Subject: Foot-flush toilet for motorhomes and caravans

We supply fittings to builders of recreational vehicles. They are asking for a full-height gravity toilet that stands directly over the holding tank and is flushed with a foot pedal. We expect to sell 40,000 a year.

It must bolt to the 3 in closet flange already in these vehicles: 178 mm across, its top 6.4 to 11.1 mm above the floor, with two M8 bolts 152 mm apart. The flange's centre is 279 mm (11 in) from the wall, and the lid has to open fully there. The toilet may reach 600 mm out from the wall and be 450 mm wide, pedal included. The seat should be 410 to 510 mm high. One person fits it, so keep it under 13 kg dry.

Water comes from the vehicle's pump or from site mains at 2 to 4 bar, through a hose with a female 1/2 in NPT end. Shut, the toilet must hold 6 bar. Tanks are small, so it must never draw more than 10 L/min. Users want to add water to the bowl without emptying it. After a flush some water must stay in the bowl and keep the tank's smell out. Waste needs a clear way of at least 60 mm. Nothing may siphon back into the drinking water; the rules want that protection at least 25 mm above the bowl's flood rim.

A full flush should take no more than 130 N at the foot, and the pedal must come back by itself. It must survive a 220 N stamp. People of 110 kg will sit on the seat, and on the shut lid too. Seat and lid must stay up when the vehicle is parked 5 degrees out of level. Owners must be able to change the main waste seal without unbolting the toilet.

Expect damp, household cleaners and road vibration.

We mould plastics and thermosets, machine, press sheet metal and bend wire. Our regular suppliers cover castings, sanitary ceramics, extrusions, rubber, foam, springs, plating and standard parts.

---

**What one foot has to do**

The pedal has two jobs in a fixed order: first water with the tank still shut, then the tank open with the water running. On the way back the tank must shut before the water stops, or no pool is left. The loads are 1,100 N on seat or lid, 6 bar in the shut valve and 220 N on the pedal; the program enters 1,300 N, 6.9 bar and 250 N, for some margin. At 40,000 a year, moulds suit nearly every shaped piece.

**Shutting the tank with a dome**

A hinged flap breaks its seal as soon as it moves, so it can't stay shut while water is added. A sliding blade can, but its guides lie in the waste. I choose part of a sphere that turns about its own centre, so that it slides under a rubber lip without lifting off it.

The dome's radius is 90 mm and the lip's bore 72, so the lip lies asin(36/90) = 23.6 degrees from the top. The dome reaches 49.5 degrees to the front and 33.5 to the rear, and its edges have 7 mm ramps (4.5 degrees) that lead it back under the lip. After 15 degrees of turn, 49.5 - 15 - 4.5 = 30 degrees still cover the front of the lip. At 74 degrees the front edge stands 24.5 degrees behind the top, level with the lip, which leaves 71 of the 72 mm clear.

The dome stands sqrt(90² - 36²) = 82.5 mm above its axis and the free lip 81.5, so the lip is bent up by 1 mm all round. The chamber is oblong, since the dome needs room only fore and aft. It funnels into a 71 mm outlet.

**Water first, waste second**

Two pedals would give the order, but need more width and leave the order to the user. One pedal with a constant ratio to the ball would have turned it 37 degrees at half stroke, well past the 21 degrees at which the ramp reaches the lip. So the pedal turns a 118 mm lever whose pin runs in a slot of the ball's arm, at first nearly along it. The pedal turns 27.5 degrees in all. At half stroke the ball has turned 15 degrees; the second half gives the other 59.

A cam on the same shaft pushes the water valve's plunger. With 22 mm of throw, 1.3 of gap and 0.4 of washer squeeze, water starts at asin(1.7/22) = 4.4 degrees, or 16% of the stroke. At half stroke the plunger has lifted 3.9 mm. The tank opens at about 60%. The return runs through the same points backwards, so water still runs after the tank has shut.

The pad is 186 mm ahead of the axis. A torsion spring of 5 mm wire gives 35 N there at rest and 71 N at the end. With the valve and friction I estimate 105 N.

A 220 N stamp puts 220 × 0.186 = 41 N m on the shaft, a 16 mm aluminium hexagon: 41,000/(0.188 × 16³) = 53 MPa in torsion. The lever's heel, 77 mm from the axis, lands on the pedestal with at most 530 N. Pedal and lever are a light press on the hexagon, as backlash would eat into the 17 mm left between toe and floor.

**Water that can't run back**

A check valve alone can be held open by grit. I add a vacuum breaker: flow lifts a rubber poppet against an air vent, and when flow stops the poppet drops and air enters. Its seat stands 29 mm above the flood rim, which calls for a hump behind the lid to house it.

A bought regulator holds the flow to 8 L/min over the whole supply range. The rinse leaves through 36 holes of 5 × 3 mm under the rim, at 133,000/540 = 250 mm/s.

**A bowl that is light and fits its seal**

Glazed china is the obvious bowl. It would bring the toilet to an estimated 14 kg, and it shrinks by 10 to 12% in making, while the bowl's land has to squeeze the seal's ridge by just 1 mm. Polypropylene is lighter, but scratches under a brush. I choose mineral-filled melamine, compression moulded, with walls of 8 to 9 mm. A hollow rim can't be drawn from a press tool, so the rinse rim is a second pressing, bonded in with epoxy. Brass M6 inserts are screwed in after moulding.

The bowl's outlet is 88 mm across. With the pedal held down, the flexible 102 mm seal is pulled out through it and a new one tucked in.

**Standing on any closet flange**

The pedestal is glass-filled polypropylene. Its plate is 21 mm above the floor at the flange, so the foam seal, 19 mm thick, is squeezed into 14.6 to 9.9 mm, or by 23 to 48%. Foam recovers after road vibration; a wax ring doesn't. Gussets on both sides of each floor nut carry its pull into the funnel and the ring on the floor. A person on the seat's front edge, 133 mm ahead of the plate, pulls 1,100 × 133/116/2 = 630 N on each bolt, against about 2 kN from tightening to 4 N m. Creep of the plastic under the nuts will lower that, and how much stays has to be measured before release.

Ribs and drive are hidden by a front cover and two shroud halves in plain polypropylene. A smooth outer skin on the pedestal itself would trap the tool around the cross bores.

**Seat and lid**

Both are wood flour in phenolic resin, pressed, dished below and enamelled. Nylon hinges are screwed down from above at the usual 140 mm spacing. The lid opens to 95.3 degrees and leans on the hump. The seat's centre of mass then lies about 31 mm behind the pin and 206 above it, so it falls forward only beyond about 8 degrees.

**Making and buying**

The pedestal's mould splits in its middle plane, so the pivot and shaft bores draw sideways, while a long core from above forms the waste way and one from below the hollow underside. The valve's body and inlet are acetal, and one core forms the body's passage, so no parting line crosses the seat. The inlet's pipe thread is turned after moulding. Rubber parts are pressed, the gasket is die cut and the shaft is sawn from bar. Screws, inserts, pins, O-rings, hose, clamps, grommet, screen and regulator are bought. Wet fasteners are stainless or brass, and thread locker holds the bowl and shaft screws.

**Building it up**

The ball goes into the pedestal first, then its two pivots, gasket, carrier and greased seal. The bowl is set on top and screwed from below through holes in the floor plate. Cover, return spring, lever with shaft, cam, valve, breaker and hose follow, then seat and lid. The right shroud goes on before the pedal, the left one last. The floor seal and bolts are fitted in the vehicle.

**Check against the brief**

- Flange and bolts: met, with 183 mm of room for the 178 mm flange and bolts 152 mm apart. The seal is squeezed at both flange heights; its tightness is to be tested.
- Wall at 279 mm: met as drawn, but only by 3 mm, and not surely in production; toilet and open lid both reach 276 behind the flange's centre. Play in the hinges can take about 1, and the hinge posts' 0.3 mm of play on their bolts another 2.2 at the lid's edge. The posts need a closer fit on the bowl.
- Reach from the wall: met, 531 of 600 mm. Width with pedal: met, 394 of 450 mm. Seat height: met, 461 mm, between 410 and 510.
- Mass: 11.1 kg by estimate, to be weighed.
- Supply thread: met, though with 36 mm from its end to the wall the hose needs an elbow, which isn't in the model; who supplies it is a question for the buyer. 6 bar: the valve body's hoop stress is 0.6 × 25.1/(2 × 2.1) = 3.6 MPa, low for acetal; tightness to be tested.
- 10 L/min: met by the regulator's 8 L/min rating.
- Water without emptying: met, from 16 to about 60% of the stroke. Pool and smell: to be tested.
- Clear way: met, 70.5 mm at the narrow foot of the outlet, against 60.
- Backflow protection: height met, 29 mm above the rim against 25. Whether the poppet drops and lets air in under suction is to be tested.
- Pedal force and return: about 105 N estimated, to be tested. Stamp: to be tested.
- 110 kg on the seat: to be tested. On the shut lid: missed. I estimate that the lid's hinge leaves reach their lasting stress at about 790 N. They have to fit between lid and seat, and need thicker necks.
- Staying up at 5 degrees: met, about 8.
- Seal change: no screw is undone, but tucking in the new seal is to be tested.
- Damp, cleaners and road vibration: to be tested.

Some other weak spots stay open. The floor nuts can be reached only with a small ratchet and socket through the side arches, not a flat spanner; the vehicle builders must say if that suits them. Pedestal, bowl and pedal keep some sharp inside corners, which need radii before the moulds are cut, and the tools for bowl, cover and shrouds have steep shut-offs that will wear and need replaceable inserts.

design.py (build123d, millimetres) builds the pieces and their assembly, and ends with product, the parts list, where each made piece names the folder of its shop programs. Part 1 of 2:

FILE: design.py
"""Pedal-flush gravity toilet for a recreational vehicle. The origin is on the floor, under the bowl's outlet."""
from functools import cache
from math import asin, atan2, cos, degrees, hypot, radians, sin, sqrt, tan, tau

from build123d import *


WALL, SHELL, PLAY = 3.5, 3, 0.3  # loaded mouldings, covers, running fits
DRAFT, FINE = 1, 0.6  # degrees: walls; ribs and bores
FALL = tan(radians(FINE))
PILOT, HARD_PILOT, CLEAR, BOSS = 2.8, 3, 3.9, 9  # for the 3.5 screws; the wider pilot in filled plastics
CUTTER, CUTTER_L, CUTTER_HEAD, CUTTER_PILOT, CUTTER_CLEAR = 4.2, 16, 8.1, 3.7, 4.5  # thread-cutting screws, for the thermosets
X, Y, Z = Vector(1, 0, 0), Vector(0, 1, 0), Vector(0, 0, 1)
SIDES = (-1, 1)
CUT, KEEP = Mode.SUBTRACT, Mode.INTERSECT

# Flush ball and its pivots
AXIS_Z, BALL_R, BALL_TURN = 116, 90, 74
DOME_HALF, DOME_LEAD, DOME_TRAIL = 46, 32, 48  # half width; degrees to either side of the outlet
DOME_TILT = (DOME_TRAIL - DOME_LEAD) / 2
HUB_X, GLAND_X, BEARING_X = 51.5, 56, 65
JOURNAL_D, GLAND_D, GLAND_L, DOG = 18, 22, 3.6, 3.4
SPINDLE_R, EAR = 14, 22
RAMP, RAMP_DROP = 7, 2  # the dome's edges lead in under the seal's lip

# Waste chamber, its seals and the bowl's fixings
CHAMBER_HALF, CHAMBER_R, CHAMBER_SHIFT, FUNNEL_Z = 52, 95, 23, 88
OUTLET_D, SPIGOT_D = 71, 76  # enters a 3 in closet flange
SEAL_Z, SEAL_BORE, SEAL_D, SEAL_H, SEAL_SQUEEZE = 198, 72, 102, 7, 1
LIP, LIP_DROOP, RIDGE_R = 2, 0.5, 47.5
GASKET, GASKET_GAP, PAD_D = 3, 2, 14
CARRIER_T, CARRIER_RIB = 4, 5
CARRIER_Z = SEAL_Z - CARRIER_T
FLANGE_Z, FLANGE_T, FLANGE_HALF = CARRIER_Z - GASKET_GAP, 4.2, 80
FIXINGS = [(s * 65, y) for s in SIDES for y in (-48, 78)]
FIXING_HOLE, DRIVER_HOLE = 7, 13
INSERT_D, INSERT_L, INSERT_THREAD, INSERT_PILOT = 10, 14, 6, 9

# Floor plate and ribs
PLATE_R, PLATE_L, PLATE_Z, PLATE_UNDER = 108, 110, 25, 21
BOLT_X, BOLT_L, CLOSET_H, CLOSET_ROOM = 76, 35, 12.5, 183  # 3 in closet flange: 178 across, two bolts at 152
DRAIN_Y = 8  # the closet flange's middle, for a wall 11 in (279) behind it
FLOOR_SEAL_D, FLOOR_SEAL_T = 120, 19  # squeezed on any flange from 1/4 to 7/16 in (6.4 to 11.1) high
NUT_PAD_D = 20
NUT_Z = PLATE_Z - (BOLT_X - NUT_PAD_D / 2 + 1.5) * FALL
RIB_FRONT, RIB_REAR, BRACE_Z = -38, 64, 86
GUSSET_Y, GUSSET_END, GUSSET_Z, GUSSET_SLOPE = 12.5, 100, 47, 8  # on both sides of each floor nut, under the shroud's edge

# Pedal drive. The lever's pin runs in a slot of the ball's arm, at first nearly along it, so the ball is still shut at half stroke
PIVOT_Y, HEX = 140, 16
HEX_PRESS, HEX_LAND = 0.05, 12  # pedal and lever sit on the shaft without backlash
HUB_D, TUBE_D, TUBE_BORE, SLEEVE_D = 25, 32, 24.3, 28
LEVER_L, LEVER_REST, PIN_D = 118, 24, 10
PIN_Y, PIN_Z = PIVOT_Y - LEVER_L * cos(radians(LEVER_REST)), LEVER_L * sin(radians(LEVER_REST))  # from the ball's axis
CRANK, CRANK_REST = hypot(PIN_Y, PIN_Z) + 1, degrees(atan2(PIN_Z, PIN_Y))
CRANK_T, CRANK_TIP, SLOT_T = 4, 18, 8
CRANK_END = CRANK_REST - BALL_TURN
LEVER_END = degrees(asin(PIVOT_Y / LEVER_L * sin(radians(CRANK_END)))) - CRANK_END
STROKE = LEVER_REST - LEVER_END
LEVER_X = BEARING_X + SLOT_T + 1
LEVER_T, LEVER_R, LEVER_TIP, LEVER_HUB = 10, 14.5, 9, 20
HEEL, HEEL_ANGLE, HEEL_R = 77, 7.5, 12  # it lands on the lower stop
STOP_X = LEVER_X + LEVER_T + 1
CROSS_PIN, CROSS_L, CROSS_X = 4, 24, LEVER_X - 12
CAM_X, CAM_T, CAM_R, CAM_THROW, CAM_GAP, END_PLAY = -16, 4, 15, 22, 1.3, 0.7

# Return spring, shut in on the pedestal's tube behind the lever
WIRE, COIL_R, COIL_PITCH, COILS, PRELOAD = 5, 19.5, 5.6, 3, 26
ARM_SLOPE, ARM_L, ARM_PIN, ARM_PIN_L = 7, 54, 45, 18
TANG_L, TANG_R, TANG_Z = 14, 10, PLATE_Z + 3
COIL_TURN, LEG_L = COILS * 360 + 90 + ARM_SLOPE, AXIS_Z - TANG_Z - TANG_R
SPRING_X = LEVER_X - 0.5 - WIRE / 2 - COIL_PITCH * COIL_TURN / 360
COIL_STOP = SPRING_X - WIRE / 2 - 0.5

# Pedal, with heights from its axis
PEDAL_X, PEDAL_W, PEDAL_TOP, PEDAL_DEEP = 127, 26, 12.5, -24
PAD, PAD_R, TOE_R = (177, -46), 23, 29
TOE = Vector(PAD[0] - PEDAL_X, PAD[1] - PIVOT_Y)
HUB_CORES = [(s * 9, 8) for s in SIDES]
SHAFT_X0, SHAFT_X1, TAP_DEPTH = CAM_X, PEDAL_X + PEDAL_W - WALL, 16

# Water valve, from its seat toward the inlet
STEM_D, STEM_TIP, HEAD_D, HEAD_Z, WASHER = 8, -46, 16, 2.6, 3
GROOVE_Z, GROOVE_D, GROOVE_W = -29, 4.8, 2.6
GUIDE_D, NOSE, THROAT_D, THROAT = 8.2, -34, 12.5, -15
VALVE_BORE, VALVE_D, VALVE_L, VALVE_EAR, EAR_ROWS = 22, 27, 29, 27, (5, 22)
CAP_D, CAP_T, CAP_SCREW, CAP_GLAND = 31, 4, 17.5, 25.1
LEAD_L, LEAD_ANGLE, LEAD_R = 1.5, 20, 0.3  # the lead-in for the cap's O-ring, to ISO 3601-2
SPRING_Z, SPRING_L = 5, 20
VALVE_SPRING = (13, 1.2, 5, 29.5)  # outside, wire, active coils, free length
INLET_D, INLET_TIP, INLET_PITCH, INLET_TAPER = 21.3, 20.7, 25.4 / 14, 1 / 16  # 1/2-14 NPT male
INLET_L, SCREEN_D, REGULATOR_Z, REGULATOR_L = 16, 13, 2.5, 5
BARB_D, BARB_BORE, BARB_Z, BARB_END = 10.4, 7, -10, 38
HOSE_D, HOSE_LAP = 14, 18
VALVE_X, VALVE_Y, VALVE_Z = CAM_X - CAM_T / 2, PIVOT_Y + CAM_R + CAM_GAP - STEM_TIP, AXIS_Z - CAM_THROW + 1
VALVE_SCREWS = [(VALVE_Y + row, VALVE_Z + s * VALVE_EAR) for row in EAR_ROWS for s in SIDES]
VALVE_LIFT = CAM_THROW * sin(radians(STROKE)) - CAM_GAP
SPINE_END = VALVE_Y + VALVE_L

# Bowl, with heights from its seal land. Rows: height, half width, front, rear
BOWL_Z, BOWL_WALL, BOWL_WAIST = SEAL_Z + SEAL_H - SEAL_SQUEEZE, 9, -10
SEAM, SHELF, RIM_LOW, RIM_TOP, HUMP_TOP = 26, 188, 194, 227, 284
BOWL_ROWS = [(SEAM, 97, -117, 112), (52, 109, -135, 122), (78, 117, -148, 129), (104, 129, -166, 136),
             (130, 139, -183, 142), (157, 147, -196, 147), (184, 151, -205, 151)]
RIM = [(0, -244), (60, -233), (114, -202), (155, -153), (179, -92), (188, -20), (183, 50),
       (164, 118), (136, 182), (105, 235), (82, 272), (52, 285), (0, 288)]
HUMP_HALF, HUMP_FRONT, HUMP_REAR = 73, 250, 281
WELL_ROWS, COLLAR = [(21, 68, -80, 77), (39, 91, -112, 105)], (164, -219, 169)
BOWL_OUTLET, LAND_D, GROMMET_HOLE = 88, 114, 19
MOUTH, ROOF = BOWL_ROWS[-1][1:], 6  # the rinse rim
WASH_HOLES, WASH_W, WASH_H, WASH_IN = 36, 5, 3, 10.3

# Vacuum breaker, from the axis of its spout
BREAKER_Y, SPOUT_Z, SPOUT_D = 271, BOWL_Z + 202, 15
BREAKER_BORE, BREAKER_D = 22, 26
BREAKER_END, BREAKER_FLOOR, BREAKER_SEAT, BREAKER_TOP = -30, -6, 54, 70  # the seat stands over 1 in (25.4) above the flood rim
POPPET_H, POPPET_LIFT = 8, 4
GROMMET_Y, GROMMET_T = COLLAR[2] - 0.5, 2.5
SPOUT_L = BREAKER_Y - GROMMET_Y + BOWL_WALL + GROMMET_T + 4
TAB_X, TAB_Y, TAB_T = 17.5, 238, 3
HOSE_START = Vector(VALVE_X, VALVE_Y + BARB_Z, VALVE_Z + BARB_END - HOSE_LAP)
HOSE_END = Vector(0, BREAKER_Y, SPOUT_Z + BREAKER_END + HOSE_LAP)

# Seat and lid: half width, front, and the rear end of the oval that their straight back cuts off
WAIST, BACK = -15, 188
SEAT, SEAT_T, SEAT_WALL = (188, -241, 249), 22, 7.5
SEAT_HOLE = (108, -172, 112)
LID, LID_T, LID_WALL, CROWN_R = (183, -234, 245), 21, 9, 9000
BUMPER_H, BUMPER_D, PEG_D, PEG_L, LID_GAP = 8, 16, 6, 8, 4
RIM_Z = BOWL_Z + RIM_TOP
SEAT_Z = RIM_Z + BUMPER_H
LID_Z = SEAT_Z + SEAT_T + LID_GAP
SEAT_BUMPERS = [(s * x, y) for s in SIDES for x, y in ((134, -155), (165, 70), (90, 165))]
LID_BUMPERS = [(s * 112, -140) for s in SIDES]

# Hinges, on the standard seat bolts 140 apart and 470 from the front
HINGE_X, SEAT_BOLT_Y = 70, SEAT[1] + 470
HINGE_Y, HINGE_Z, LID_OPEN = 200, SEAT_Z, 95.3
HINGE_PIN, HINGE_L, KNUCKLE_R = 8, 60, 7.5
POST_W, POST_FOOT, LEAF_W, STRAP_W, STRAP_T = 20, 4, 22, 36, 5
LID_SINK = STRAP_T + PLAY - LID_GAP
LEAF_STEP, LEAF_SCREWS = (POST_W + LEAF_W) / 2 + PLAY, (150, 180)

# Pedestal cover. Rows: height, half width, front
COVER_ROWS = [(0, 115, -116), (20, 113.5, -115), (45, 105, -113), (80, 98, -111), (130, 96, -110), (180, 96, -112),
              (BOWL_Z + SEAM - 0.5, 97, -116)]
PANEL_W, PANEL_Z, PANEL_R, PANEL_DEEP = 90, 44, 32, 1.4
COVER_X, COVER_Z, COVER_LUG = 90, 40, 1  # its screws, and half their lugs' thickness

# Shroud. Rows: height, half width, front, crease, rear, radius of the rear corner
SHROUD_ROWS = [(0, 123, 29, 100, 228, 62), (65, 123, 20, 87, 256, 63), (130, 122, 17, 82, 267, 66), (195, 122, 20, 83, 271, 70),
               (260, 123, 30, 91, 270, 76), (330, 124, 47, 104, 266, 81), (BOWL_Z + RIM_LOW - 2, 124, 70, 120, 260, 84)]
STUB_Y, STUB_Z, STUB_D, STUB_L = 12.5, 80, 13, 21
SEAM_SCREWS = [(275.5, 185), (274.5, 265)]


def post(at, way, d, length, mode=Mode.ADD, draft=FINE):
    """A round boss or cored hole, d across at its root, that narrows along way."""
    plane, tip = Plane(at, z_dir=way), d / 2 - length * tan(radians(draft))
    add(Solid.make_cone(d / 2, tip, length, plane) if draft else Solid.make_cylinder(d / 2, length, plane), mode=mode)


def turned(*points, mode=Mode.ADD):
    """Revolves the outline (radius, z) about Z."""
    with BuildSketch(Plane.XZ) as outline:
        Polygon(*points, align=None)
    revolve(outline.sketch, mode=mode)


def prism(plane, points, length, mode=Mode.ADD, both=False):
    """Extrudes a polygon from the plane."""
    with BuildSketch(plane) as outline:
        Polygon(*points, align=None)
    extrude(outline.sketch, length, dir=plane.z_dir, both=both, mode=mode)


def polar(r, angle):
    return Vector(r * cos(radians(angle)), r * sin(radians(angle)))


def link(a, ra, b, rb):
    """Two circles and the tangents between them."""
    span = Vector(b) - Vector(a)
    heading, lean = degrees(atan2(span.Y, span.X)), degrees(atan2(sqrt(span.length ** 2 - (ra - rb) ** 2), ra - rb))
    with BuildSketch() as shape:
        with BuildLine():
            near = CenterArc(a, ra, heading + lean, 360 - 2 * lean)
            far = CenterArc(b, rb, heading - lean, 2 * lean)
            Line(near @ 1, far @ 0)
            Line(far @ 1, near @ 0)
        make_face()
    return shape.sketch


def ring(points, z):
    """A level face inside a smooth closed curve."""
    return Face(Wire([Edge.make_spline([Vector(x, y, z) for x, y in points], periodic=True, parameters=list(range(len(points) + 1)))]))


def egg(z, half, front, rear, inset=0, waist=BOWL_WAIST):
    """An oval of two half ellipses that starts at the rear."""
    turns = [k * tau / 20 for k in range(20)]
    return ring([(-(half - inset) * sin(t), waist + cos(t) * ((rear - waist if cos(t) > 0 else waist - front) - inset)) for t in turns], z)


def across(x, y, z):
    """A plane whose normal is +X and whose own x points to the rear."""
    return Plane((x, y, z), x_dir=Y, z_dir=X)


def rib_half(x):
    return 2 - abs(x) * FALL


def top_edges(part):
    return part.faces().sort_by(Axis.Z)[-1].edges()


# ---------------------------------------------------------------- bowl, seat and lid
def deck(z, inset):
    """The outline of rim and rear deck."""
    points = [Vector(p) for p in RIM[::-1] + [(-x, y) for x, y in RIM[1:-1]]]
    inward = [(points[(k + 1) % len(points)] - points[k - 1]).cross(Z).normalized() for k in range(len(points))]
    return ring([tuple(p + n * inset)[:2] for p, n in zip(points, inward)], z)


def hump_plan(z, grow):
    with BuildSketch(Plane.XY.offset(z)) as plan:
        with BuildLine():
            half, rear = HUMP_HALF + grow, HUMP_REAR + grow
            Polyline((-half + 3, rear - 8), (-half, HUMP_FRONT - grow), (half, HUMP_FRONT - grow), (half - 3, rear - 8))
            ThreePointArc((half - 3, rear - 8), (0, rear), (-half + 3, rear - 8))
        make_face()
        fillet(plan.vertices(), 7)
    return plan.sketch


@cache
def breaker_bay():
    """The hollow of the hump, open below and behind."""
    with BuildPart() as bay:
        with BuildSketch(Plane.XY.offset(RIM_LOW - 10)):
            with Locations((0, HUMP_FRONT + BOWL_WALL - 4)):
                RectangleRounded(2 * (HUMP_HALF - BOWL_WALL), 90, 6, align=(Align.CENTER, Align.MIN))
        extrude(amount=HUMP_TOP - BOWL_WALL - RIM_LOW + 11, taper=1.5)
    return bay.part


@cache
def bowl_pressing():
    land, outlet = LAND_D / 2 - 2, BOWL_OUTLET / 2
    with BuildPart() as bowl:
        loft([deck(RIM_LOW, 0), deck(RIM_TOP, 1.5)])
        fillet(top_edges(bowl), 12)
        fillet(bowl.faces().sort_by(Axis.Z)[0].edges(), 8)
        loft([deck(RIM_LOW - 1, BOWL_WALL + 1), deck(RIM_TOP - BOWL_WALL, BOWL_WALL + 3)], mode=CUT)
        with BuildPart() as hump:
            loft([hump_plan(RIM_TOP - 5, 3), hump_plan(HUMP_TOP, 0)])
            fillet(top_edges(hump), 5)
        add(breaker_bay(), mode=CUT)
        loft([egg(SHELF - BOWL_WALL, *COLLAR, 1), egg(RIM_TOP - 4, *COLLAR)])
        loft([egg(*row) for row in BOWL_ROWS])
        loft([egg(1, land, -land, land, waist=0), egg(SEAM + 1, *BOWL_ROWS[0][1:], 4)])
        post((0, 0, 0), Z, LAND_D, 6, draft=-2)  # seal land
        for x, y in FIXINGS:
            post((x, y, SEAL_Z - BOWL_Z), Z, 2 * INSERT_D, 66, draft=-FINE)
            post((x, y, SEAL_Z - BOWL_Z), Z, INSERT_PILOT, INSERT_L + 4, CUT, 0)
        inside = [egg(z + 5, *sizes, 8) for z, *sizes in BOWL_ROWS[1:]]
        loft(inside, mode=CUT)
        loft([egg(6, outlet - 1, 1 - outlet, outlet - 1, waist=0), *[egg(*row) for row in WELL_ROWS], inside[0]], mode=CUT)
        post((0, 0, 0), Z, BOWL_OUTLET, 12, CUT, -2)
        loft([egg(SHELF, *COLLAR, BOWL_WALL + 1), egg(RIM_TOP + 1, *COLLAR, BOWL_WALL)], mode=CUT)
        for s in SIDES:  # the seat is screwed on from above
            post((s * HINGE_X, SEAT_BOLT_Y, RIM_TOP - INSERT_L - 2), Z, 2 * INSERT_D, INSERT_L, draft=-DRAFT)
            post((s * HINGE_X, SEAT_BOLT_Y, RIM_TOP), -Z, INSERT_PILOT, INSERT_L + 2, CUT, 0)
        low = SPOUT_Z - BOWL_Z + TAB_T / 2  # the boss for the breaker's tab
        dish_boss(TAB_X, TAB_Y, low, CUTTER_PILOT, CUTTER_L - 1, RIM_TOP - 2)
    return bowl.part


def make_bowl():
    with BuildPart() as bowl:
        add(bowl_pressing())
        post((0, COLLAR[2] + 5, SPOUT_Z - BOWL_Z), -Y, GROMMET_HOLE, 17, CUT, 0)
    return bowl.part


@cache
def make_rinse_rim():
    """It stands on the bowl's shelf and roofs it. The rinse runs round in this channel, and leaves it down the wall through wash holes."""
    half, front, rear = MOUTH
    with BuildPart() as rim:
        loft([egg(RIM_TOP - ROOF, *COLLAR, BOWL_WALL + 0.4), egg(RIM_TOP, *COLLAR, BOWL_WALL + 0.2)])
        loft([egg(SHELF, *MOUTH, 6), egg(RIM_TOP - 1, *MOUTH, 5.3)])
        loft([egg(SHELF, *MOUTH, 13), egg(RIM_TOP + 1, *MOUTH, 13.7)], mode=CUT)
        fillet(rim.faces().sort_by(Axis.Z)[-1].inner_wires()[0].edges(), ROOF)
        ways = {t: polar(1, t) for t in range(180 // WASH_HOLES, 360, 360 // WASH_HOLES)}
        reach = lambda way: (rear - BOWL_WAIST if way.Y > 0 else BOWL_WAIST - front) - WASH_IN
        with Locations(*[Location(((half - WASH_IN) * way.X, BOWL_WAIST + reach(way) * way.Y, SHELF), t) for t, way in ways.items()]):
            Box(WASH_IN, WASH_W, WASH_H, align=(Align.MIN, Align.CENTER, Align.MIN), mode=CUT)
    return rim.part


def slab(shape, z0, z1, inset, edge, crown=False):
    """The body of the seat or lid, or the hollow in it: an oval with a straight back and a round top edge."""
    def plan(z, inset):
        half, front, rear = shape
        with BuildSketch(Plane.XY.offset(z)) as outline:
            add(egg(0, half, front, rear, inset, WAIST))
            split(bisect_by=Plane.XZ.offset(inset - BACK))
            fillet(outline.vertices(), max(11 - inset, 6))
        return outline.sketch
    with BuildPart() as body:
        loft([plan(z0, inset), plan(z1 + crown, inset + 1)])
        if crown:
            with Locations(Location((0, WAIST, z1 - CROWN_R), (0, 90, 0))):
                Sphere(CROWN_R, mode=KEEP)
        fillet(top_edges(body), edge)
    return body.part


def dish_boss(x, y, z, hole, depth, top):
    post((x, y, z), Z, hole + 8, top - z, draft=-DRAFT)
    post((x, y, z), Z, hole, depth, CUT, 0)


@cache
def make_seat():
    with BuildPart() as seat:
        add(slab(SEAT, 0, SEAT_T, 0, 9))
        fillet(seat.faces().sort_by(Axis.Z)[0].edges(), 2)
        loft([egg(0, *SEAT_HOLE, 1, WAIST), egg(SEAT_T, *SEAT_HOLE, 0, WAIST)], mode=CUT)
        fillet(seat.faces().sort_by(Axis.Z)[-1].inner_wires()[0].edges(), 9)
        with BuildPart(mode=CUT):
            add(slab(SEAT, -1, SEAT_T - SEAT_WALL, SEAT_WALL, 4))
            loft([egg(-2, *SEAT_HOLE, 1 - SEAT_WALL, WAIST), egg(SEAT_T, *SEAT_HOLE, -SEAT_WALL - 1, WAIST)], mode=CUT)
        for x, y in SEAT_BUMPERS:
            dish_boss(x, y, 0, PEG_D, PEG_L + 1, SEAT_T - SEAT_WALL + 1)
        for s in SIDES:
            for y in LEAF_SCREWS:
                dish_boss(s * (HINGE_X - LEAF_STEP), y, 0, CUTTER_PILOT, 13.5, SEAT_T - SEAT_WALL + 1)
    return seat.part


@cache
def make_lid():
    with BuildPart() as lid:
        add(slab(LID, 0, LID_T, 0, 8, True))
        fillet(lid.faces().sort_by(Axis.Z)[0].edges(), 2)
        with BuildPart(mode=CUT):  # dished below, with two ribs from hinge to hinge
            add(slab(LID, -1, LID_T - LID_WALL, LID_WALL, 3.5, True))
            for y in LEAF_SCREWS:
                prism(Plane.YZ, [(y - 5.5, 0), (y + 5.5, 0), (y + 6, LID_T), (y - 6, LID_T)], LID[0], CUT, True)
        for x, y in LID_BUMPERS:
            dish_boss(x, y, BUMPER_H - LID_GAP, PEG_D, PEG_L + 1, LID_T - LID_WALL)
        for x in (s * (HINGE_X + LEAF_STEP) for s in SIDES):  # the leaves are let in
            with Locations((x, BACK, 0)):
                Box(STRAP_W + 1, 100, 2 * LID_SINK, mode=CUT)
            for y in LEAF_SCREWS:
                post((x, y, LID_SINK), Z, CUTTER_PILOT, 13.5, CUT, 0)
    return lid.part


# ---------------------------------------------------------------- covers
def cover_plan(z, half, front, inset):
    """A half ellipse whose ends run on to the rear, spreading a little for draft."""
    with BuildSketch(Plane.XY.offset(z)) as plan:
        with BuildLine():
            arc = Spline(*[((half - inset) * sin(t), (front + inset) * cos(t)) for t in (radians(a) for a in range(-88, 89, 11))])
            ends = [arc @ 0 - (arc % 0) * (50 + inset), arc @ 1 + (arc % 1) * (50 + inset)]
            Polyline(arc @ 0, *ends, arc @ 1)
        make_face()
    return plan.sketch


@cache
def cover_body(inset, past=0):
    rows = [(z + past * ((k == len(COVER_ROWS) - 1) - (k == 0)), *row) for k, (z, *row) in enumerate(COVER_ROWS)]
    return Solid.make_loft([cover_plan(*row, inset).wire() for row in rows])

@cache
def behind_cover():
    """What the cover leaves open: all behind its edge along the shroud, and the arches over the floor bolts."""
    with BuildPart() as room:
        with BuildSketch(Plane.YZ):
            with BuildLine():
                edge = Spline(*[(front - 1.2, z - 1) for z, _, front, *_ in SHROUD_ROWS])
                Polyline(edge @ 1, (90, (edge @ 1).Y), (90, -1), edge @ 0)
            make_face()
            with BuildSketch() as arch:
                Polygon((-20, 56), (40, 18), (40, 148), (-28, 146), align=None)
                fillet(arch.vertices().sort_by(Axis.X)[0], 26)
        extrude(amount=160, both=True)
    return room.part


def panel(grow, inset):
    """The skin in front of the cover's shallow, U-shaped panel."""
    with BuildPart() as skin:
        with BuildSketch(Plane.XZ.offset(60)):
            with Locations((0, PANEL_Z - grow)):
                RectangleRounded(PANEL_W + 2 * grow, 300, PANEL_R + grow, align=(Align.CENTER, Align.MIN))
        extrude(amount=80, taper=-DRAFT)
        add(cover_body(inset + PANEL_DEEP, 2), mode=CUT)
    return skin.part


@cache
def make_cover():
    with BuildPart() as cover:
        add(cover_body(0))
        add(panel(0, 0), mode=CUT)
        with BuildPart(mode=CUT):
            add(cover_body(SHELL, 1))
            add(panel(2, SHELL), mode=CUT)
            bosses = [(s * COVER_X, RIB_FRONT - COVER_LUG, COVER_Z) for s in SIDES]
            for at in bosses:
                post(at, -Y, BOSS - 2, 28, CUT, -FINE)
        for at in bosses:
            post(at, -Y, PILOT + 0.1, 13, CUT)
        add(behind_cover(), mode=CUT)
    return cover.part


def shroud_plan(z, half, front, crease, rear, corner, inset):
    x = half - inset
    with BuildSketch(Plane.XY.offset(z)) as plan:
        corners = [(-inset, front + inset - 2), (x - 3, front + inset), (x, crease), (x - 4, rear - inset - 3), (-inset, rear - inset)]
        Polygon(*corners, align=None)
        for k, radius in ((1, 11), (3, corner)):
            fillet(plan.vertices().sort_by_distance((*corners[k], 0))[0], radius - inset)
    return plan.sketch


@cache
def shroud_body(inset, past=0):
    rows = [(z + past * ((k == len(SHROUD_ROWS) - 1) - (k == 0)), *row) for k, (z, *row) in enumerate(SHROUD_ROWS)]
    return Solid.make_loft([shroud_plan(*row, inset).wire() for row in rows])


def stub(x, y, z, length, wall):
    """A hollow stub on a wall that lies that way along y. Its floor, at x, takes a screw."""
    with BuildSketch(across(x, y, z)) as foot:
        add(link((0, 0), STUB_D / 2, (wall, 0), 4.5))
    extrude(foot.sketch, length, dir=X, taper=FINE)
    post((x + length, y, z), -X, STUB_D - 5, length - WALL, CUT)
    post((x, y, z), X, CLEAR, WALL, CUT, 0)


@cache
def shroud_openings():
    """The edge of the front wall along pedestal and bowl, and behind, the ways for the supply and the hose."""
    inner, plate, flange = CHAMBER_HALF + 6, PLATE_R + 2, FLANGE_HALF + 3
    with BuildPart() as room:
        prism(Plane.XZ.offset(-110), [(-5, -2), (plate, -2), (plate, PLATE_Z + 8), (inner, PLATE_Z + 15), (inner, 184), (flange, 184),
                                      (flange, 216), (98, 228), (100, 238), (108, 238), (120.5, 305), (120.5, 314), (-5, 314)], 120)
        prism(Plane.XZ.offset(-300), [(-5, -2), (75, -2), (75, 135), (60, 155), (-5, 155)], 120)
        prism(Plane.XZ.offset(-300), [(-5, 290), (20, 290), (20, 400), (-5, 400)], 120)
    return room.part


@cache
def shroud_half():
    with BuildPart() as half:
        add(shroud_body(0))
        add([shroud_body(SHELL, 1), shroud_openings()], mode=CUT)
        with BuildSketch(Plane.YZ):  # the side wall's edge along the bowl
            with BuildLine():
                edge = Spline((20, 296), (52, 311), (78, 334), (100, 363), (126, 400))
                Polyline(edge @ 1, (20, 400), edge @ 0)
            make_face()
        extrude(amount=130, dir=X, mode=CUT)
        stub(BEARING_X, STUB_Y, STUB_Z, STUB_L, 4)
    return half.part


@cache
def make_shroud_left():
    with BuildPart() as half:
        add(shroud_half())
        for y, z in SEAM_SCREWS:
            stub(0, y, z, 12, -2.5)
    return half.part.mirror(Plane.YZ)


def crank_room():
    with BuildPart() as room:
        prism(Plane.YZ, [(10, 95), (36, 95), (36, 190), (10, 190)], STOP_X + 1)
    return room.part


@cache
def make_shroud_right():
    with BuildPart() as half:
        add(shroud_half())
        for y, z in SEAM_SCREWS:
            post((0, y, z), X, BOSS - 1, 12)
            prism(Plane((0, y, z)), [(0, 0), (0, -7), (12, -7), (12, 0)], 1.5, both=True)
            post((0, y, z), X, PILOT, 12, CUT, 0)
        post((PEDAL_X, PIVOT_Y, AXIS_Z), -X, SLEEVE_D + 2, 30, CUT, -FINE)
        add(crank_room(), mode=CUT)  # room for arm and lever
    return half.part


# ---------------------------------------------------------------- pedestal
def oblong(z, grow):
    """The waste chamber from above."""
    with BuildSketch(Plane.XY.offset(z)) as plan:
        Circle(CHAMBER_R + grow)
        with Locations((0, CHAMBER_SHIFT)):
            Circle(CHAMBER_R + grow, mode=KEEP)
        Rectangle(2 * (CHAMBER_HALF + grow), 400, mode=KEEP)
        fillet(plan.vertices(), 12 + grow)
    return plan.sketch


@cache
def chamber(grow, top):
    """The waste passage, or a body that much larger: oblong above, then a funnel into the outlet."""
    wide = oblong(FUNNEL_Z - grow / 4, grow).wire()
    inward = lambda p: Vector(p.X, p.Y).normalized() * (OUTLET_D / 2 + min(grow, SHELL)) + Vector(0, DRAIN_Y, PLATE_Z - grow / 4)
    narrow = Wire([Edge.make_three_point_arc(*(inward(e @ t) for t in (0, 0.5, 1))) for e in wide.edges()])
    with BuildPart() as body:
        add(Solid.make_loft([narrow, wide], ruled=True))
        loft([Face(wide), oblong(top, grow + 1.1)])
    return body.part


def flange_plan(z, inset=0):
    with BuildSketch(Plane.XY.offset(z)) as plan:
        with Locations((0, 15)):
            SlotCenterToCenter(14, 200 - 2 * inset, rotation=90)
        Rectangle(2 * (FLANGE_HALF - inset), 400, mode=KEEP)
        fillet(plan.vertices().filter_by(lambda v: abs(v.X) > 50), 16 - inset)
    return plan.sketch


def plate_plan(z, inset=0):
    with BuildSketch(Plane.XY.offset(z)) as plan:
        with Locations((0, PLATE_L / 2)):
            SlotCenterToCenter(PLATE_L, 2 * (PLATE_R - inset), rotation=90)
    return plan.sketch


def cross_rib(y, x0, x1, top, bottom=PLATE_Z - 2, more=0):
    """A rib across the pedestal that thins toward both ends."""
    edge = [(x, rib_half(x) + more) for x in sorted({x0, max(x0, 0), x1})]
    with BuildSketch(Plane((0, y, top))) as section:
        Polygon(*[(x, -t) for x, t in edge], *edge[::-1], align=None)
    extrude(section.sketch, top - bottom, dir=-Z)


def level_rib(z, x0, x1, y0, y1):
    """A flat rib that thins toward its outer end."""
    edge = [(x, rib_half(x)) for x in (x0, x1)]
    prism(Plane.XZ.offset(-y1), [(x, z - t) for x, t in edge] + [(x, z + t) for x, t in edge[::-1]], y1 - y0)


def lever_plan(angle, inset=0):
    root, tip, heel = ((0, 0), LEVER_R - inset), (polar(LEVER_L, 180 - angle), LEVER_TIP - inset), (polar(HEEL, 180 - angle + HEEL_ANGLE), HEEL_R - inset)
    with BuildSketch() as plan:
        add([link(*root, *tip), link(*root, *heel), link(*heel, *tip)])
    return plan.sketch


@cache
def make_pedestal():
    fall = 120 * FALL
    with BuildPart() as base:
        extrude(plate_plan(0), PLATE_Z)
        prism(Plane.XZ, [(-120, PLATE_Z - fall), (0, PLATE_Z), (120, PLATE_Z - fall), (120, 30), (-120, 30)], 300, CUT, True)
        with BuildPart(mode=CUT):  # the underside, with a ring round the closet flange
            extrude(plate_plan(0, SHELL), PLATE_UNDER, taper=DRAFT)
            post((0, DRAIN_Y, PLATE_UNDER), -Z, CLOSET_ROOM + 5, PLATE_UNDER, CUT, DRAFT)
            post((0, DRAIN_Y, 0), Z, CLOSET_ROOM, PLATE_UNDER, draft=DRAFT)
            for x, y in FIXINGS:  # the bowl's screws are driven straight up through the plate
                post((x, y, 0), Z, DRIVER_HOLE + 6, PLATE_UNDER, draft=DRAFT)
                post((x, y, PLATE_UNDER), Z, DRIVER_HOLE, PLATE_Z - PLATE_UNDER)
        post((0, DRAIN_Y, PLATE_UNDER), -Z, SPIGOT_D, PLATE_UNDER - 2)
        with BuildPart():  # the flange under the bowl
            extrude(flange_plan(FLANGE_Z), -FLANGE_T)
            low = FLANGE_Z - FLANGE_T
            prism(Plane.XZ, [(-120, low + fall), (0, low), (120, low + fall), (120, low - 5), (-120, low - 5)], 300, CUT, True)
        with BuildPart():  # the rear rib, whose notch stops the lever both ways
            cross_rib(RIB_REAR, -FLANGE_HALF, STOP_X, FLANGE_Z - 2)
            cross_rib(RIB_REAR, 30, STOP_X, FLANGE_Z - 2, BRACE_Z, more=0.9)
            with BuildSketch(across(CHAMBER_HALF + 8, PIVOT_Y, AXIS_Z)):
                add([lever_plan(angle) for angle in (LEVER_REST, LEVER_REST - STROKE / 2, LEVER_END)])
            extrude(amount=30, mode=CUT)
        with BuildPart():  # gussets carry the floor nuts' pull to the funnel and the ring
            for s in SIDES:
                cross_rib(DRAIN_Y + s * GUSSET_Y, -GUSSET_END, GUSSET_END, GUSSET_Z, more=0.6)
            tip = GUSSET_Z - GUSSET_END * tan(radians(GUSSET_SLOPE))
            prism(Plane.XZ, [(-GUSSET_END, 0), (GUSSET_END, 0), (GUSSET_END, tip), (0, GUSSET_Z), (-GUSSET_END, tip)], PLATE_R, KEEP, True)
        cross_rib(RIB_FRONT, 2 - FLANGE_HALF, FLANGE_HALF - 2, FLANGE_Z - 2, more=-0.1)
        cross_rib(RIB_FRONT, -COVER_X - 4, COVER_X + 4, COVER_Z + 6, more=-0.1)  # the lugs for the cover
        cross_rib(PIVOT_Y, 0, COIL_STOP, AXIS_Z)
        spine = [(RIB_REAR + 14, PLATE_Z - 2), (200, PLATE_Z - 2), (SPINE_END, VALVE_Z - VALVE_EAR - 8), (SPINE_END, VALVE_Z + VALVE_EAR + 8),
                 (PIVOT_Y + 20, AXIS_Z + 30), (110, FLANGE_Z - 2), (RIB_REAR + 14, FLANGE_Z - 2)]
        prism(Plane.YZ, spine, WALL / 2, both=True)
        level_rib(AXIS_Z, 0, COIL_STOP, RIB_REAR + 6, PIVOT_Y)
        level_rib(BRACE_Z, CHAMBER_HALF - 12, STOP_X, RIB_REAR - 12, RIB_REAR + 6)  # it braces the lower stop
        post((0, PIVOT_Y + COIL_R, TANG_Z), X, WIRE + 7, SPRING_X - TANG_R - 1)  # the socket for the return spring's tang
        post((WALL / 2, PIVOT_Y + COIL_R, TANG_Z), X, WIRE, SPRING_X - TANG_R, CUT, -FINE)
        for s in SIDES:  # these take the cam's thrust on the valve
            level_rib(VALVE_Z + s * (VALVE_EAR - 5), 0, 16, PIVOT_Y, SPINE_END - 2)
        add(chamber(WALL, FLANGE_Z - 1))
        for way, end in ((X, LEVER_X - PLAY), (-X, -CAM_X - END_PLAY)):  # the tube that carries lever and cam
            post((0, PIVOT_Y, AXIS_Z), way, TUBE_D, end)
            post((0, PIVOT_Y, AXIS_Z), way, TUBE_BORE, end, CUT, -FINE)
        for s in SIDES:  # bosses for pivot, shroud and floor bolt
            post((s * 45, 0, AXIS_Z), X * s, GLAND_D + 2 * WALL, BEARING_X - 45)
            post((s * 40, STUB_Y, STUB_Z), X * s, STUB_D - 2, BEARING_X - 40)
            post((s * BOLT_X, DRAIN_Y, NUT_Z), -Z, NUT_PAD_D, 2, draft=0)
            post((s * BOLT_X, DRAIN_Y, PLATE_UNDER), -Z, 17, PLATE_UNDER - CLOSET_H)
        for y, z in VALVE_SCREWS:
            post((0, y, z), -X, BOSS, -VALVE_X - WALL / 2)
            post((WALL / 2, y, z), -X, HARD_PILOT, 20, CUT, 0)
        post((-45, 0, AXIS_Z + EAR), -X, BOSS, BEARING_X - 45)
        extrude(oblong(FLANGE_Z, 3), GASKET_GAP)  # a lip and four pads bear the carrier and limit the gasket's squeeze
        for x, y in FIXINGS:
            post((x, y, FLANGE_Z), Z, PAD_D, GASKET_GAP, draft=0)
            post((x, y, CARRIER_Z), -Z, FIXING_HOLE, GASKET_GAP + FLANGE_T, CUT)
        add(chamber(0, CARRIER_Z), mode=CUT)
        post((0, DRAIN_Y, PLATE_Z), -Z, OUTLET_D, PLATE_Z, CUT)
        for s in SIDES:  # glands with their lead-ins, bearings, screw holes, and slots for the cover's screws
            post((s * BEARING_X, 0, AXIS_Z), -X * s, GLAND_D, BEARING_X - GLAND_X, CUT, 0)
            post((s * BEARING_X, 0, AXIS_Z), -X * s, GLAND_D + 1.2, 2, CUT, 20)
            post((s * BEARING_X, 0, AXIS_Z), -X * s, JOURNAL_D + PLAY, 15, CUT, 0)
            post((s * BEARING_X, STUB_Y, STUB_Z), -X * s, HARD_PILOT, 10.5, CUT, 0)
            post((s * BOLT_X, DRAIN_Y, CLOSET_H), Z, 9.5, 16, CUT)
            with Locations((s * (COVER_X + 5), RIB_FRONT, COVER_Z)):
                Box(10 + CLEAR, 6, CLEAR, mode=CUT)
        post((-BEARING_X, 0, AXIS_Z + EAR), X, HARD_PILOT, 10.5, CUT, 0)
    return base.part


@cache
def make_gasket():
    ear = PAD_D / 2 + 4.5
    with BuildPart() as gasket:
        with BuildSketch() as plan:
            add(oblong(0, 11))
            with Locations(*FIXINGS):
                Circle(ear)
            corner = lambda v: any(abs(hypot(v.X - x, v.Y - y) - ear) < 0.01 and abs(v.Y - y) > 0.1 for x, y in FIXINGS)
            fillet(plan.vertices().filter_by(corner), 2)
            with Locations(*FIXINGS):
                Circle(PAD_D / 2 + 0.2, mode=CUT)
            add(oblong(0, 3.4), mode=CUT)
        extrude(amount=GASKET)
    return gasket.part


@cache
def make_carrier():
    top = CARRIER_T + CARRIER_RIB
    with BuildPart() as carrier:
        extrude(flange_plan(0), top, taper=DRAFT)
        extrude(flange_plan(top, 2.5), -CARRIER_RIB, taper=DRAFT, mode=CUT)
        post((0, 0, CARRIER_T), Z, SEAL_D + 6, CARRIER_RIB, draft=DRAFT)
        post((0, 0, CARRIER_T), Z, SEAL_D + 0.4, CARRIER_RIB, CUT, -DRAFT)
        fillet(carrier.edges().filter_by_position(Axis.Z, CARRIER_T - 0.01, CARRIER_T + 0.01), 0.8)
        post((0, 0, CARRIER_T), -Z, 2 * RIDGE_R - 7, CARRIER_T, CUT, -45)
        with Locations(*FIXINGS):
            Hole(FIXING_HOLE / 2)
    return carrier.part


@cache
def make_ball_seal():
    """A narrow ridge that the bowl squeezes, and a lip that the dome bends up. It is fitted with silicone grease.
    Its rim reaches only a little under the bowl: with the ball held open it is pulled out through the outlet, and a new one tucked in."""
    bore, r, base = SEAL_BORE / 2, SEAL_D / 2, SEAL_H / 2
    with BuildPart() as seal:
        turned((bore, -LIP_DROOP), (RIDGE_R - 4, 0), (r - 0.8, 0), (r, 0.8), (r, base), (RIDGE_R + 1.5, base), (RIDGE_R + 0.5, SEAL_H),
               (RIDGE_R - 0.5, SEAL_H), (RIDGE_R - 1.8, LIP + 0.6), (bore, LIP - LIP_DROOP))
    return seal.part


@cache
def make_floor_seal():
    with BuildPart() as seal:
        bore, r = SPIGOT_D / 2 - 0.5, FLOOR_SEAL_D / 2
        turned((bore + 0.5, 0), (r - 0.5, 0), (r, FLOOR_SEAL_T), (bore, FLOOR_SEAL_T))
        fillet(seal.faces().sort_by(Axis.Z)[0].edges(), 3)
    return seal.part


# ---------------------------------------------------------------- flush ball and its drive
def dogs(plane, grow, mode):
    """Six radial dogs, by which the drive arm turns the ball."""
    for angle in (0, 60, 120):
        with BuildSketch(plane) as dog:
            RectangleRounded(JOURNAL_D - 1 + grow, DOG + grow, 0.8, rotation=angle)
        extrude(dog.sketch, DOME_HALF - HUB_X, taper=FINE, mode=mode)


@cache
def make_ball():
    corner = polar(BALL_R, 90 - (DOME_LEAD + DOME_TRAIL) / 2)
    with BuildPart() as ball:
        with BuildSketch(Plane.YZ):
            Polygon((-11, -8), (11, -8), corner * 1.1 + X * 1.5, (0, 140), (-corner.X * 1.1 - 1.5, corner.Y * 1.1), align=None)
            Circle(hypot(11, 8))
        extrude(amount=DOME_HALF, both=True)
        Sphere(BALL_R, rotation=(0, 90, 0), mode=KEEP)
        dome = ball.faces().filter_by(GeomType.SPHERE)[0]
        chamfer(dome.edges().filter_by(lambda e: abs((e @ 0.5).X) < 1), RAMP, RAMP_DROP, reference=dome)
        with BuildPart(mode=CUT) as room:
            inner = DOME_HALF - WALL
            prism(Plane.XZ, [(-inner - 0.2, -20), (inner + 0.2, -20), (inner - 0.9, BALL_R), (-inner + 0.9, BALL_R)], BALL_R, both=True)
            Sphere(BALL_R - WALL, rotation=(0, 90, 0), mode=KEEP)
            fillet(room.edges().filter_by(lambda e: abs((e @ 0.5).X) > 30 and (e @ 0.5).Z > -19), 1.5)
        for s in SIDES:
            post((s * DOME_HALF, 0, 0), X * s, JOURNAL_D + 6, HUB_X - DOME_HALF)
        post((-HUB_X, 0, 0), X, JOURNAL_D + PLAY, 12, CUT, 0)
        post((HUB_X, 0, 0), -X, CLEAR, 12, CUT, 0)
        dogs(Plane.YZ.offset(HUB_X), 0.2, CUT)
    return ball.part


def spindle(arm, tip_d, length, depth):
    """An arm on a hollow, stepped journal that points down and shuts an O-ring in its gland."""
    shoulder = BEARING_X - GLAND_X - GLAND_L
    extrude(link((0, 0), SPINDLE_R, arm, tip_d / 2), CRANK_T, dir=Z, taper=DRAFT)
    post((0, 0, 0), -Z, GLAND_D - 0.2, shoulder)
    post((0, 0, -shoulder), -Z, JOURNAL_D, length - shoulder)
    post((0, 0, CRANK_T), -Z, GLAND_D - 6, CRANK_T + shoulder - 2.5, CUT, DRAFT)
    post((0, 0, CRANK_T), -Z, JOURNAL_D - 6, CRANK_T + depth, CUT)


def arm_slot(grow=0):
    near, far = (polar(r, CRANK_REST - DOME_TILT) for r in (PIVOT_Y - LEVER_L - 1, CRANK))
    return link(near, (PIN_D + 0.2) / 2 + grow, far, (PIN_D + 0.2) / 2 + grow)


@cache
def make_drive_arm():
    length = BEARING_X + PLAY - HUB_X
    with BuildPart() as arm:
        spindle(polar(CRANK, CRANK_REST - DOME_TILT), CRANK_TIP, length, length - SHELL)
        dogs(Plane.XY.offset(-length), 0, Mode.ADD)
        post((0, 0, -length), Z, 7.5, 7.5)
        post((0, 0, DOME_HALF - HUB_X - length), Z, HARD_PILOT + 0.1, 10.5, CUT)
        extrude(arm_slot(SHELL), SLOT_T, dir=Z, taper=FINE)
        extrude(Pos(Z=SLOT_T) * arm_slot(0.1), SLOT_T, dir=-Z, taper=FINE, mode=CUT)
    return arm.part


@cache
def make_idle_pivot():
    with BuildPart() as pivot:
        spindle((0, EAR), 10, BEARING_X - DOME_HALF + 3, BEARING_X - DOME_HALF)
        with Locations((0, EAR)):
            Hole(CLEAR / 2)
    return pivot.part


def hub(z, x, length):
    """The journal that runs from z into the pedestal's tube, at x from its middle: up if x is negative, else down."""
    post((0, 0, z), Z if x < 0 else -Z, TUBE_BORE - PLAY + 2 * abs(x) * FALL, length)


def hex_socket(plane, length):
    """A socket for the shaft, narrowest at the plane."""
    with BuildSketch(plane) as socket:
        RegularPolygon(HEX / 2 + 0.05, 6, major_radius=False)
    extrude(socket.sketch, length, taper=-FINE, mode=CUT)


def hex_seat(mouth, length):
    """A socket whose drafted mouth leads the shaft into a straight land, which grips it."""
    with BuildSketch(mouth.offset(length - HEX_LAND)) as seat:
        RegularPolygon((HEX - HEX_PRESS) / 2, 6, major_radius=False)
    extrude(seat.sketch, HEX_LAND, mode=CUT)
    extrude(seat.sketch, HEX_LAND - length, taper=-FINE, mode=CUT)


@cache
def make_lever():
    """It goes on raised, with its long pin over the spring's arm, is pressed down to wind the spring, and then pushed home between its stops."""
    spring_pin = polar(COIL_R + (WIRE + PIN_D) / 2, 90 + ARM_SLOPE) - polar(ARM_PIN, ARM_SLOPE)
    with BuildPart() as lever:
        extrude(lever_plan(LEVER_REST), LEVER_T, dir=Z, taper=FINE)
        with BuildSketch(Plane.XY.offset(LEVER_T)) as pocket:
            add(lever_plan(LEVER_REST, SHELL))
            Circle(LEVER_R, mode=CUT)
            fillet(pocket.vertices().sort_by_distance((0, 0, 0))[:2], 1)
        extrude(amount=WALL - LEVER_T, taper=FINE, mode=CUT)
        for at, length in ((polar(LEVER_L, 180 - LEVER_REST), SLOT_T), (spring_pin, ARM_PIN_L)):
            post(at, -Z, PIN_D, length)
            post(at + Z * WALL, -Z, PIN_D - 6, WALL + length - SHELL, CUT)
        hub(0, LEVER_X, LEVER_HUB)
        post((0, 0, LEVER_T), Z, SLEEVE_D, PEDAL_X - LEVER_X - LEVER_T - 0.5)
        post((0, 0, WALL), Z, SLEEVE_D - 7, PEDAL_X - LEVER_X, CUT, -FINE)
        hex_seat(Plane.XY.offset(-LEVER_HUB), LEVER_HUB + WALL)
        post((0, -LEVER_R, CROSS_X - LEVER_X), Y, CROSS_PIN + 0.2, 2 * LEVER_R, CUT, 0)
    return lever.part


@cache
def make_cam():
    with BuildPart() as cam:
        extrude(Pos(Z=CAM_T) * link((0, 0), CAM_R - 1, (0, -CAM_THROW), CAM_R), CAM_T, dir=-Z, taper=FINE)
        hub(CAM_T, CAM_X, -CAM_X)
        hex_socket(Plane.XY.offset(CAM_T), -CAM_X)
        Hole(3.3)
    return cam.part

@cache
def make_shaft():
    length = SHAFT_X1 - SHAFT_X0
    with BuildPart() as shaft:
        with BuildSketch():
            RegularPolygon(HEX / 2, 6, major_radius=False)
        extrude(amount=length)
        for z, way in ((0, Z), (length, -Z)):  # tapped M6
            post((0, 0, z), way, 6, TAP_DEPTH, CUT, 0)
            post((0, 0, z), way, 5, TAP_DEPTH + 4, CUT, 0)
        post((0, -HEX / 2, CROSS_X - SHAFT_X0), Y, CROSS_PIN + 0.2, HEX, CUT, 0)
    return shaft.part


def spring_path():
    """The wire of the return spring: a tang in the pedestal's socket, a leg, the coil, and an arm under the lever's pin."""
    coil = Edge.make_helix(COIL_PITCH, COIL_PITCH * COIL_TURN / 360, COIL_R)
    knee = coil @ 0 - Y * LEG_L
    heel = knee - (Y + Z) * TANG_R
    return [Edge.make_line(heel - Z * TANG_L, heel), Edge.make_tangent_arc(heel, Z, knee), Edge.make_line(knee, coil @ 0), coil,
            Edge.make_line(coil @ 1, coil @ 1 - polar(ARM_L, ARM_SLOPE))]


@cache
def make_return_spring():
    path = Wire(spring_path())
    with BuildPart() as spring:
        with BuildSketch(Plane(path @ 0, z_dir=path % 0)):
            Circle(WIRE / 2)
        sweep(path=path)
    return spring.part


# ---------------------------------------------------------------- pedal
def pedal_plan(inset):
    with BuildSketch(Plane.XY.offset(PEDAL_DEEP)) as plan:
        with BuildLine():
            end = CenterArc(TOE, TOE_R, 180, 227)
            knee = end @ 1 + (end % 1) * (((end @ 1).X - PEDAL_W) / -(end % 1).X)
            FilletPolyline(end @ 1, knee, (PEDAL_W, 22), (0, 22), (0, -119), ((end @ 0).X, -161), end @ 0, radius=(40, 10, 10, 50, 40))
        make_face()
        if inset:
            offset(amount=-inset)
    return plan.sketch


def under_pedal():
    """The room below the pedal's lower edge, which rises toward the pad."""
    with BuildSketch(Plane.YZ) as side:
        with BuildLine():
            edge = FilletPolyline((60, PEDAL_DEEP + 1), (-139, PEDAL_DEEP + 1), (-183, 0), (-270, 0), radius=50)
            Polyline(edge @ 1, (-270, -70), (60, -70), edge @ 0)
        make_face()
    return side.sketch


@cache
def make_pedal():
    height = PEDAL_TOP - PEDAL_DEEP
    with BuildPart() as pedal:
        extrude(pedal_plan(0), height, dir=Z, taper=DRAFT)
        fillet(top_edges(pedal), 3.5)
        post(TOE + Z * PEDAL_TOP, Z, 2 * PAD_R, 2, draft=20)
        with BuildPart(mode=CUT) as room:  # open below, with a hub and slanting ribs
            extrude(pedal_plan(WALL), height - WALL, dir=Z, taper=DRAFT)
            fillet(top_edges(room), 1)
            post(TOE + Z * (PEDAL_TOP - WALL), Z, 2 * PAD_R - 2 * WALL, 2, draft=20)
            with BuildSketch(Plane.YZ):
                add(link((0, 0), HUB_D / 2, (0, 20), HUB_D / 2 + 0.4))
            extrude(amount=PEDAL_W, mode=CUT)
            zigzag = [(0, -14), (PEDAL_W, -38), (0, -63), (PEDAL_W, -87), (0, -111), (PEDAL_W + 8, -121), (10, -153), (58, -152)]
            for a, b in zip(zigzag, zigzag[1:]):
                extrude(Pos(Z=PEDAL_TOP) * link(a, 1.3, b, 1.3), height, dir=-Z, taper=FINE, mode=CUT)
        extrude(under_pedal(), 120, both=True, mode=CUT)
        hex_seat(Plane.YZ, PEDAL_W - WALL)
        for y, z in HUB_CORES:
            post((0, y, z), X, 3.2, PEDAL_W - 6, CUT)
        post((0, 0, 0), X, 6.6, PEDAL_W, CUT, 0)
        post((PEDAL_W - 0.6, 0, 0), X, 12, 1, CUT, 0)
    return pedal.part


# ---------------------------------------------------------------- water valve and vacuum breaker
def barb(z, way):
    """The outline of a hose tail that ends at z, from its tip to its shank."""
    r = BARB_D / 2
    return [(r - 0.2, z), (r + 0.4, z - way * 5), (r, z - way * 5)]


def valve_passage():
    """Stem guide, throat, seat, inlet chamber, and the gland for the cap's O-ring behind its rounded lead-in."""
    guide, throat, lead = GUIDE_D / 2, THROAT_D / 2, VALVE_L - LEAD_L
    gland, mouth = lead - GROOVE_W, CAP_GLAND / 2 + LEAD_L * tan(radians(LEAD_ANGLE))
    with BuildPart() as room:
        turned((0, NOSE), (guide, NOSE), (guide, THROAT - 1.5), (guide + 0.6, THROAT), (throat - 0.2, THROAT),
               (throat, 0), (throat + 1.2, 0), (throat + 1.8, -1.5), (VALVE_BORE / 2 - 0.3, -1.5),
               (VALVE_BORE / 2, gland), (CAP_GLAND / 2, gland), (CAP_GLAND / 2, lead), (mouth, VALVE_L),
               (mouth + 1, VALVE_L), (0, VALVE_L + 1))
        fillet(room.edges().filter_by(GeomType.CIRCLE).filter_by(lambda e: e.arc_center.Z > gland + 1 and e.radius < mouth + 0.5), LEAD_R)
    return room.part


@cache
def make_valve_body():
    nose, neck = GUIDE_D / 2 + SHELL, THROAT_D / 2 + SHELL
    with BuildPart() as tail:
        turned((0, 0), (BARB_D / 2, 0), *barb(BARB_END, 1)[::-1], (0, BARB_END))
    with BuildPart() as body:
        turned((0, NOSE), (nose, NOSE), (nose, THROAT - SHELL), (neck, THROAT - SHELL), (neck, -1.5 - SHELL),
               (VALVE_D / 2, -1.5 - SHELL), (VALVE_D / 2, VALVE_L - 6), (CAP_D / 2, VALVE_L - 5), (CAP_D / 2, VALVE_L), (0, VALVE_L))
        extrude(Pos(Z=VALVE_L) * link((0, -CAP_SCREW), BOSS / 2 - 0.5, (0, CAP_SCREW), BOSS / 2 - 0.5), 13, dir=-Z)
        add(Location((0, 0, BARB_Z), (-90, 0, 0)) * tail.part)
        with BuildSketch(Plane.YZ):
            with Locations((0, sum(EAR_ROWS) / 2)):
                RectangleRounded(2 * VALVE_EAR + 12, EAR_ROWS[1] - EAR_ROWS[0] + 12, 6)
            with Locations(*[(s * VALVE_EAR, row) for row in EAR_ROWS for s in SIDES]):
                Circle(CLEAR / 2, mode=CUT)
        extrude(amount=WALL / 2, both=True)
        add(valve_passage(), mode=CUT)
        for s in SIDES:
            post((0, s * CAP_SCREW, VALVE_L), -Z, PILOT, 10.5, CUT, 0)
        post((0, BARB_END, BARB_Z), -Y, BARB_BORE + 0.6, BARB_END - 3, CUT)
    return body.part


def inlet(stock=0):
    """The valve's cap from its joint face, with stock on the thread as it is moulded. Two screws hold it against pressure and spanner."""
    r, coil, seat, end = INLET_D / 2, VALVE_SPRING[0] / 2, SPRING_Z + SPRING_L - VALVE_L, CAP_T + INLET_L
    with BuildPart() as cap:
        with BuildSketch():
            add([link((0, 0), CAP_D / 2, (0, s * CAP_SCREW), BOSS / 2) for s in SIDES])
        extrude(amount=CAP_T, taper=DRAFT)
        with Locations(*[(0, s * CAP_SCREW) for s in SIDES]):
            Hole(CLEAR / 2)
        thread = [(r, CAP_T), (r, end - (INLET_D - INLET_TIP) / INLET_TAPER), (INLET_TIP / 2 + 0.6 * INLET_TAPER, end - 1.2), (INLET_TIP / 2 - 1.2, end)]
        turned((0, CAP_T), *([(r + stock, CAP_T), (INLET_TIP / 2 + stock, end)] if stock else thread), (0, end))
        turned((0, 0), (8.6, 0), (8.5, 1), (5.5, 1), (5.5, REGULATOR_Z), (SCREEN_D / 2 - 0.05, REGULATOR_Z), (SCREEN_D / 2 + 0.15, end), (0, end), mode=CUT)
        spigot, shoulder = VALVE_BORE / 2 - 0.1, (CAP_GLAND - PLAY) / 2  # the shoulder keeps the O-ring past the lead-in
        turned((8.7, seat - 2), (spigot - 0.1, seat - 2), (spigot, -LEAD_L), (shoulder, -LEAD_L), (shoulder + LEAD_L * FALL, 0), (8.6, 0))
        for angle in range(0, 360, 90):  # ribs that seat and centre the spring, with the water passing between them
            prism(Plane.XZ.rotated((0, 0, angle)), [(4.7, 1), (4.8, seat), (coil + 0.4, seat), (coil + 0.8, seat - 2), (9.5, seat - 2), (9.5, 1)], 1, both=True)
    return cap.part


@cache
def make_inlet():
    return inlet()


def plunger_outline():
    r = STEM_D / 2
    return [(0, STEM_TIP), (r - 0.8, STEM_TIP), (r, STEM_TIP + 1), (r, HEAD_Z), (HEAD_D / 2, HEAD_Z), (HEAD_D / 2, SPRING_Z),
            (4.8, SPRING_Z), (4.5, SPRING_Z + 2), (0, SPRING_Z + 2)]


def plunger_grooves():
    """Start and width: for the O-ring, and for the washer under the head."""
    return [(GROOVE_Z - GROOVE_W / 2, GROOVE_W), (HEAD_Z - WASHER, WASHER)]


@cache
def make_plunger():
    with BuildPart() as plunger:
        turned(*plunger_outline())
        for z, width in plunger_grooves():
            add(Pos(Z=z) * tube(GROOVE_D, STEM_D + 1, width), mode=CUT)
    return plunger.part


def tube(bore, d, length):
    with BuildPart() as piece:
        turned((bore / 2, 0), (d / 2, 0), (d / 2, length), (bore / 2, length))
    return piece.part


def make_seat_washer():
    """Moulded into its groove and bonded to the plunger's head, so that the supply can't get behind it."""
    return tube(GROOVE_D, HEAD_D, WASHER)


def make_valve_spring():
    return tube(VALVE_SPRING[0] - 2 * VALVE_SPRING[1], VALVE_SPRING[0], SPRING_L)


def breaker_passage():
    """The poppet's chamber, the ring round the standpipe that leads down to the spout, and the standpipe's bore."""
    r = BREAKER_BORE / 2
    with BuildPart() as room:
        turned((0, BREAKER_TOP), (r + 0.3, BREAKER_TOP), (r - 0.5, BREAKER_FLOOR), (5.9, BREAKER_FLOOR), (5.3, BREAKER_SEAT),
               (BARB_BORE / 2 + 0.55, BREAKER_SEAT), (BARB_BORE / 2, 0), (0, 0))
    return room.part
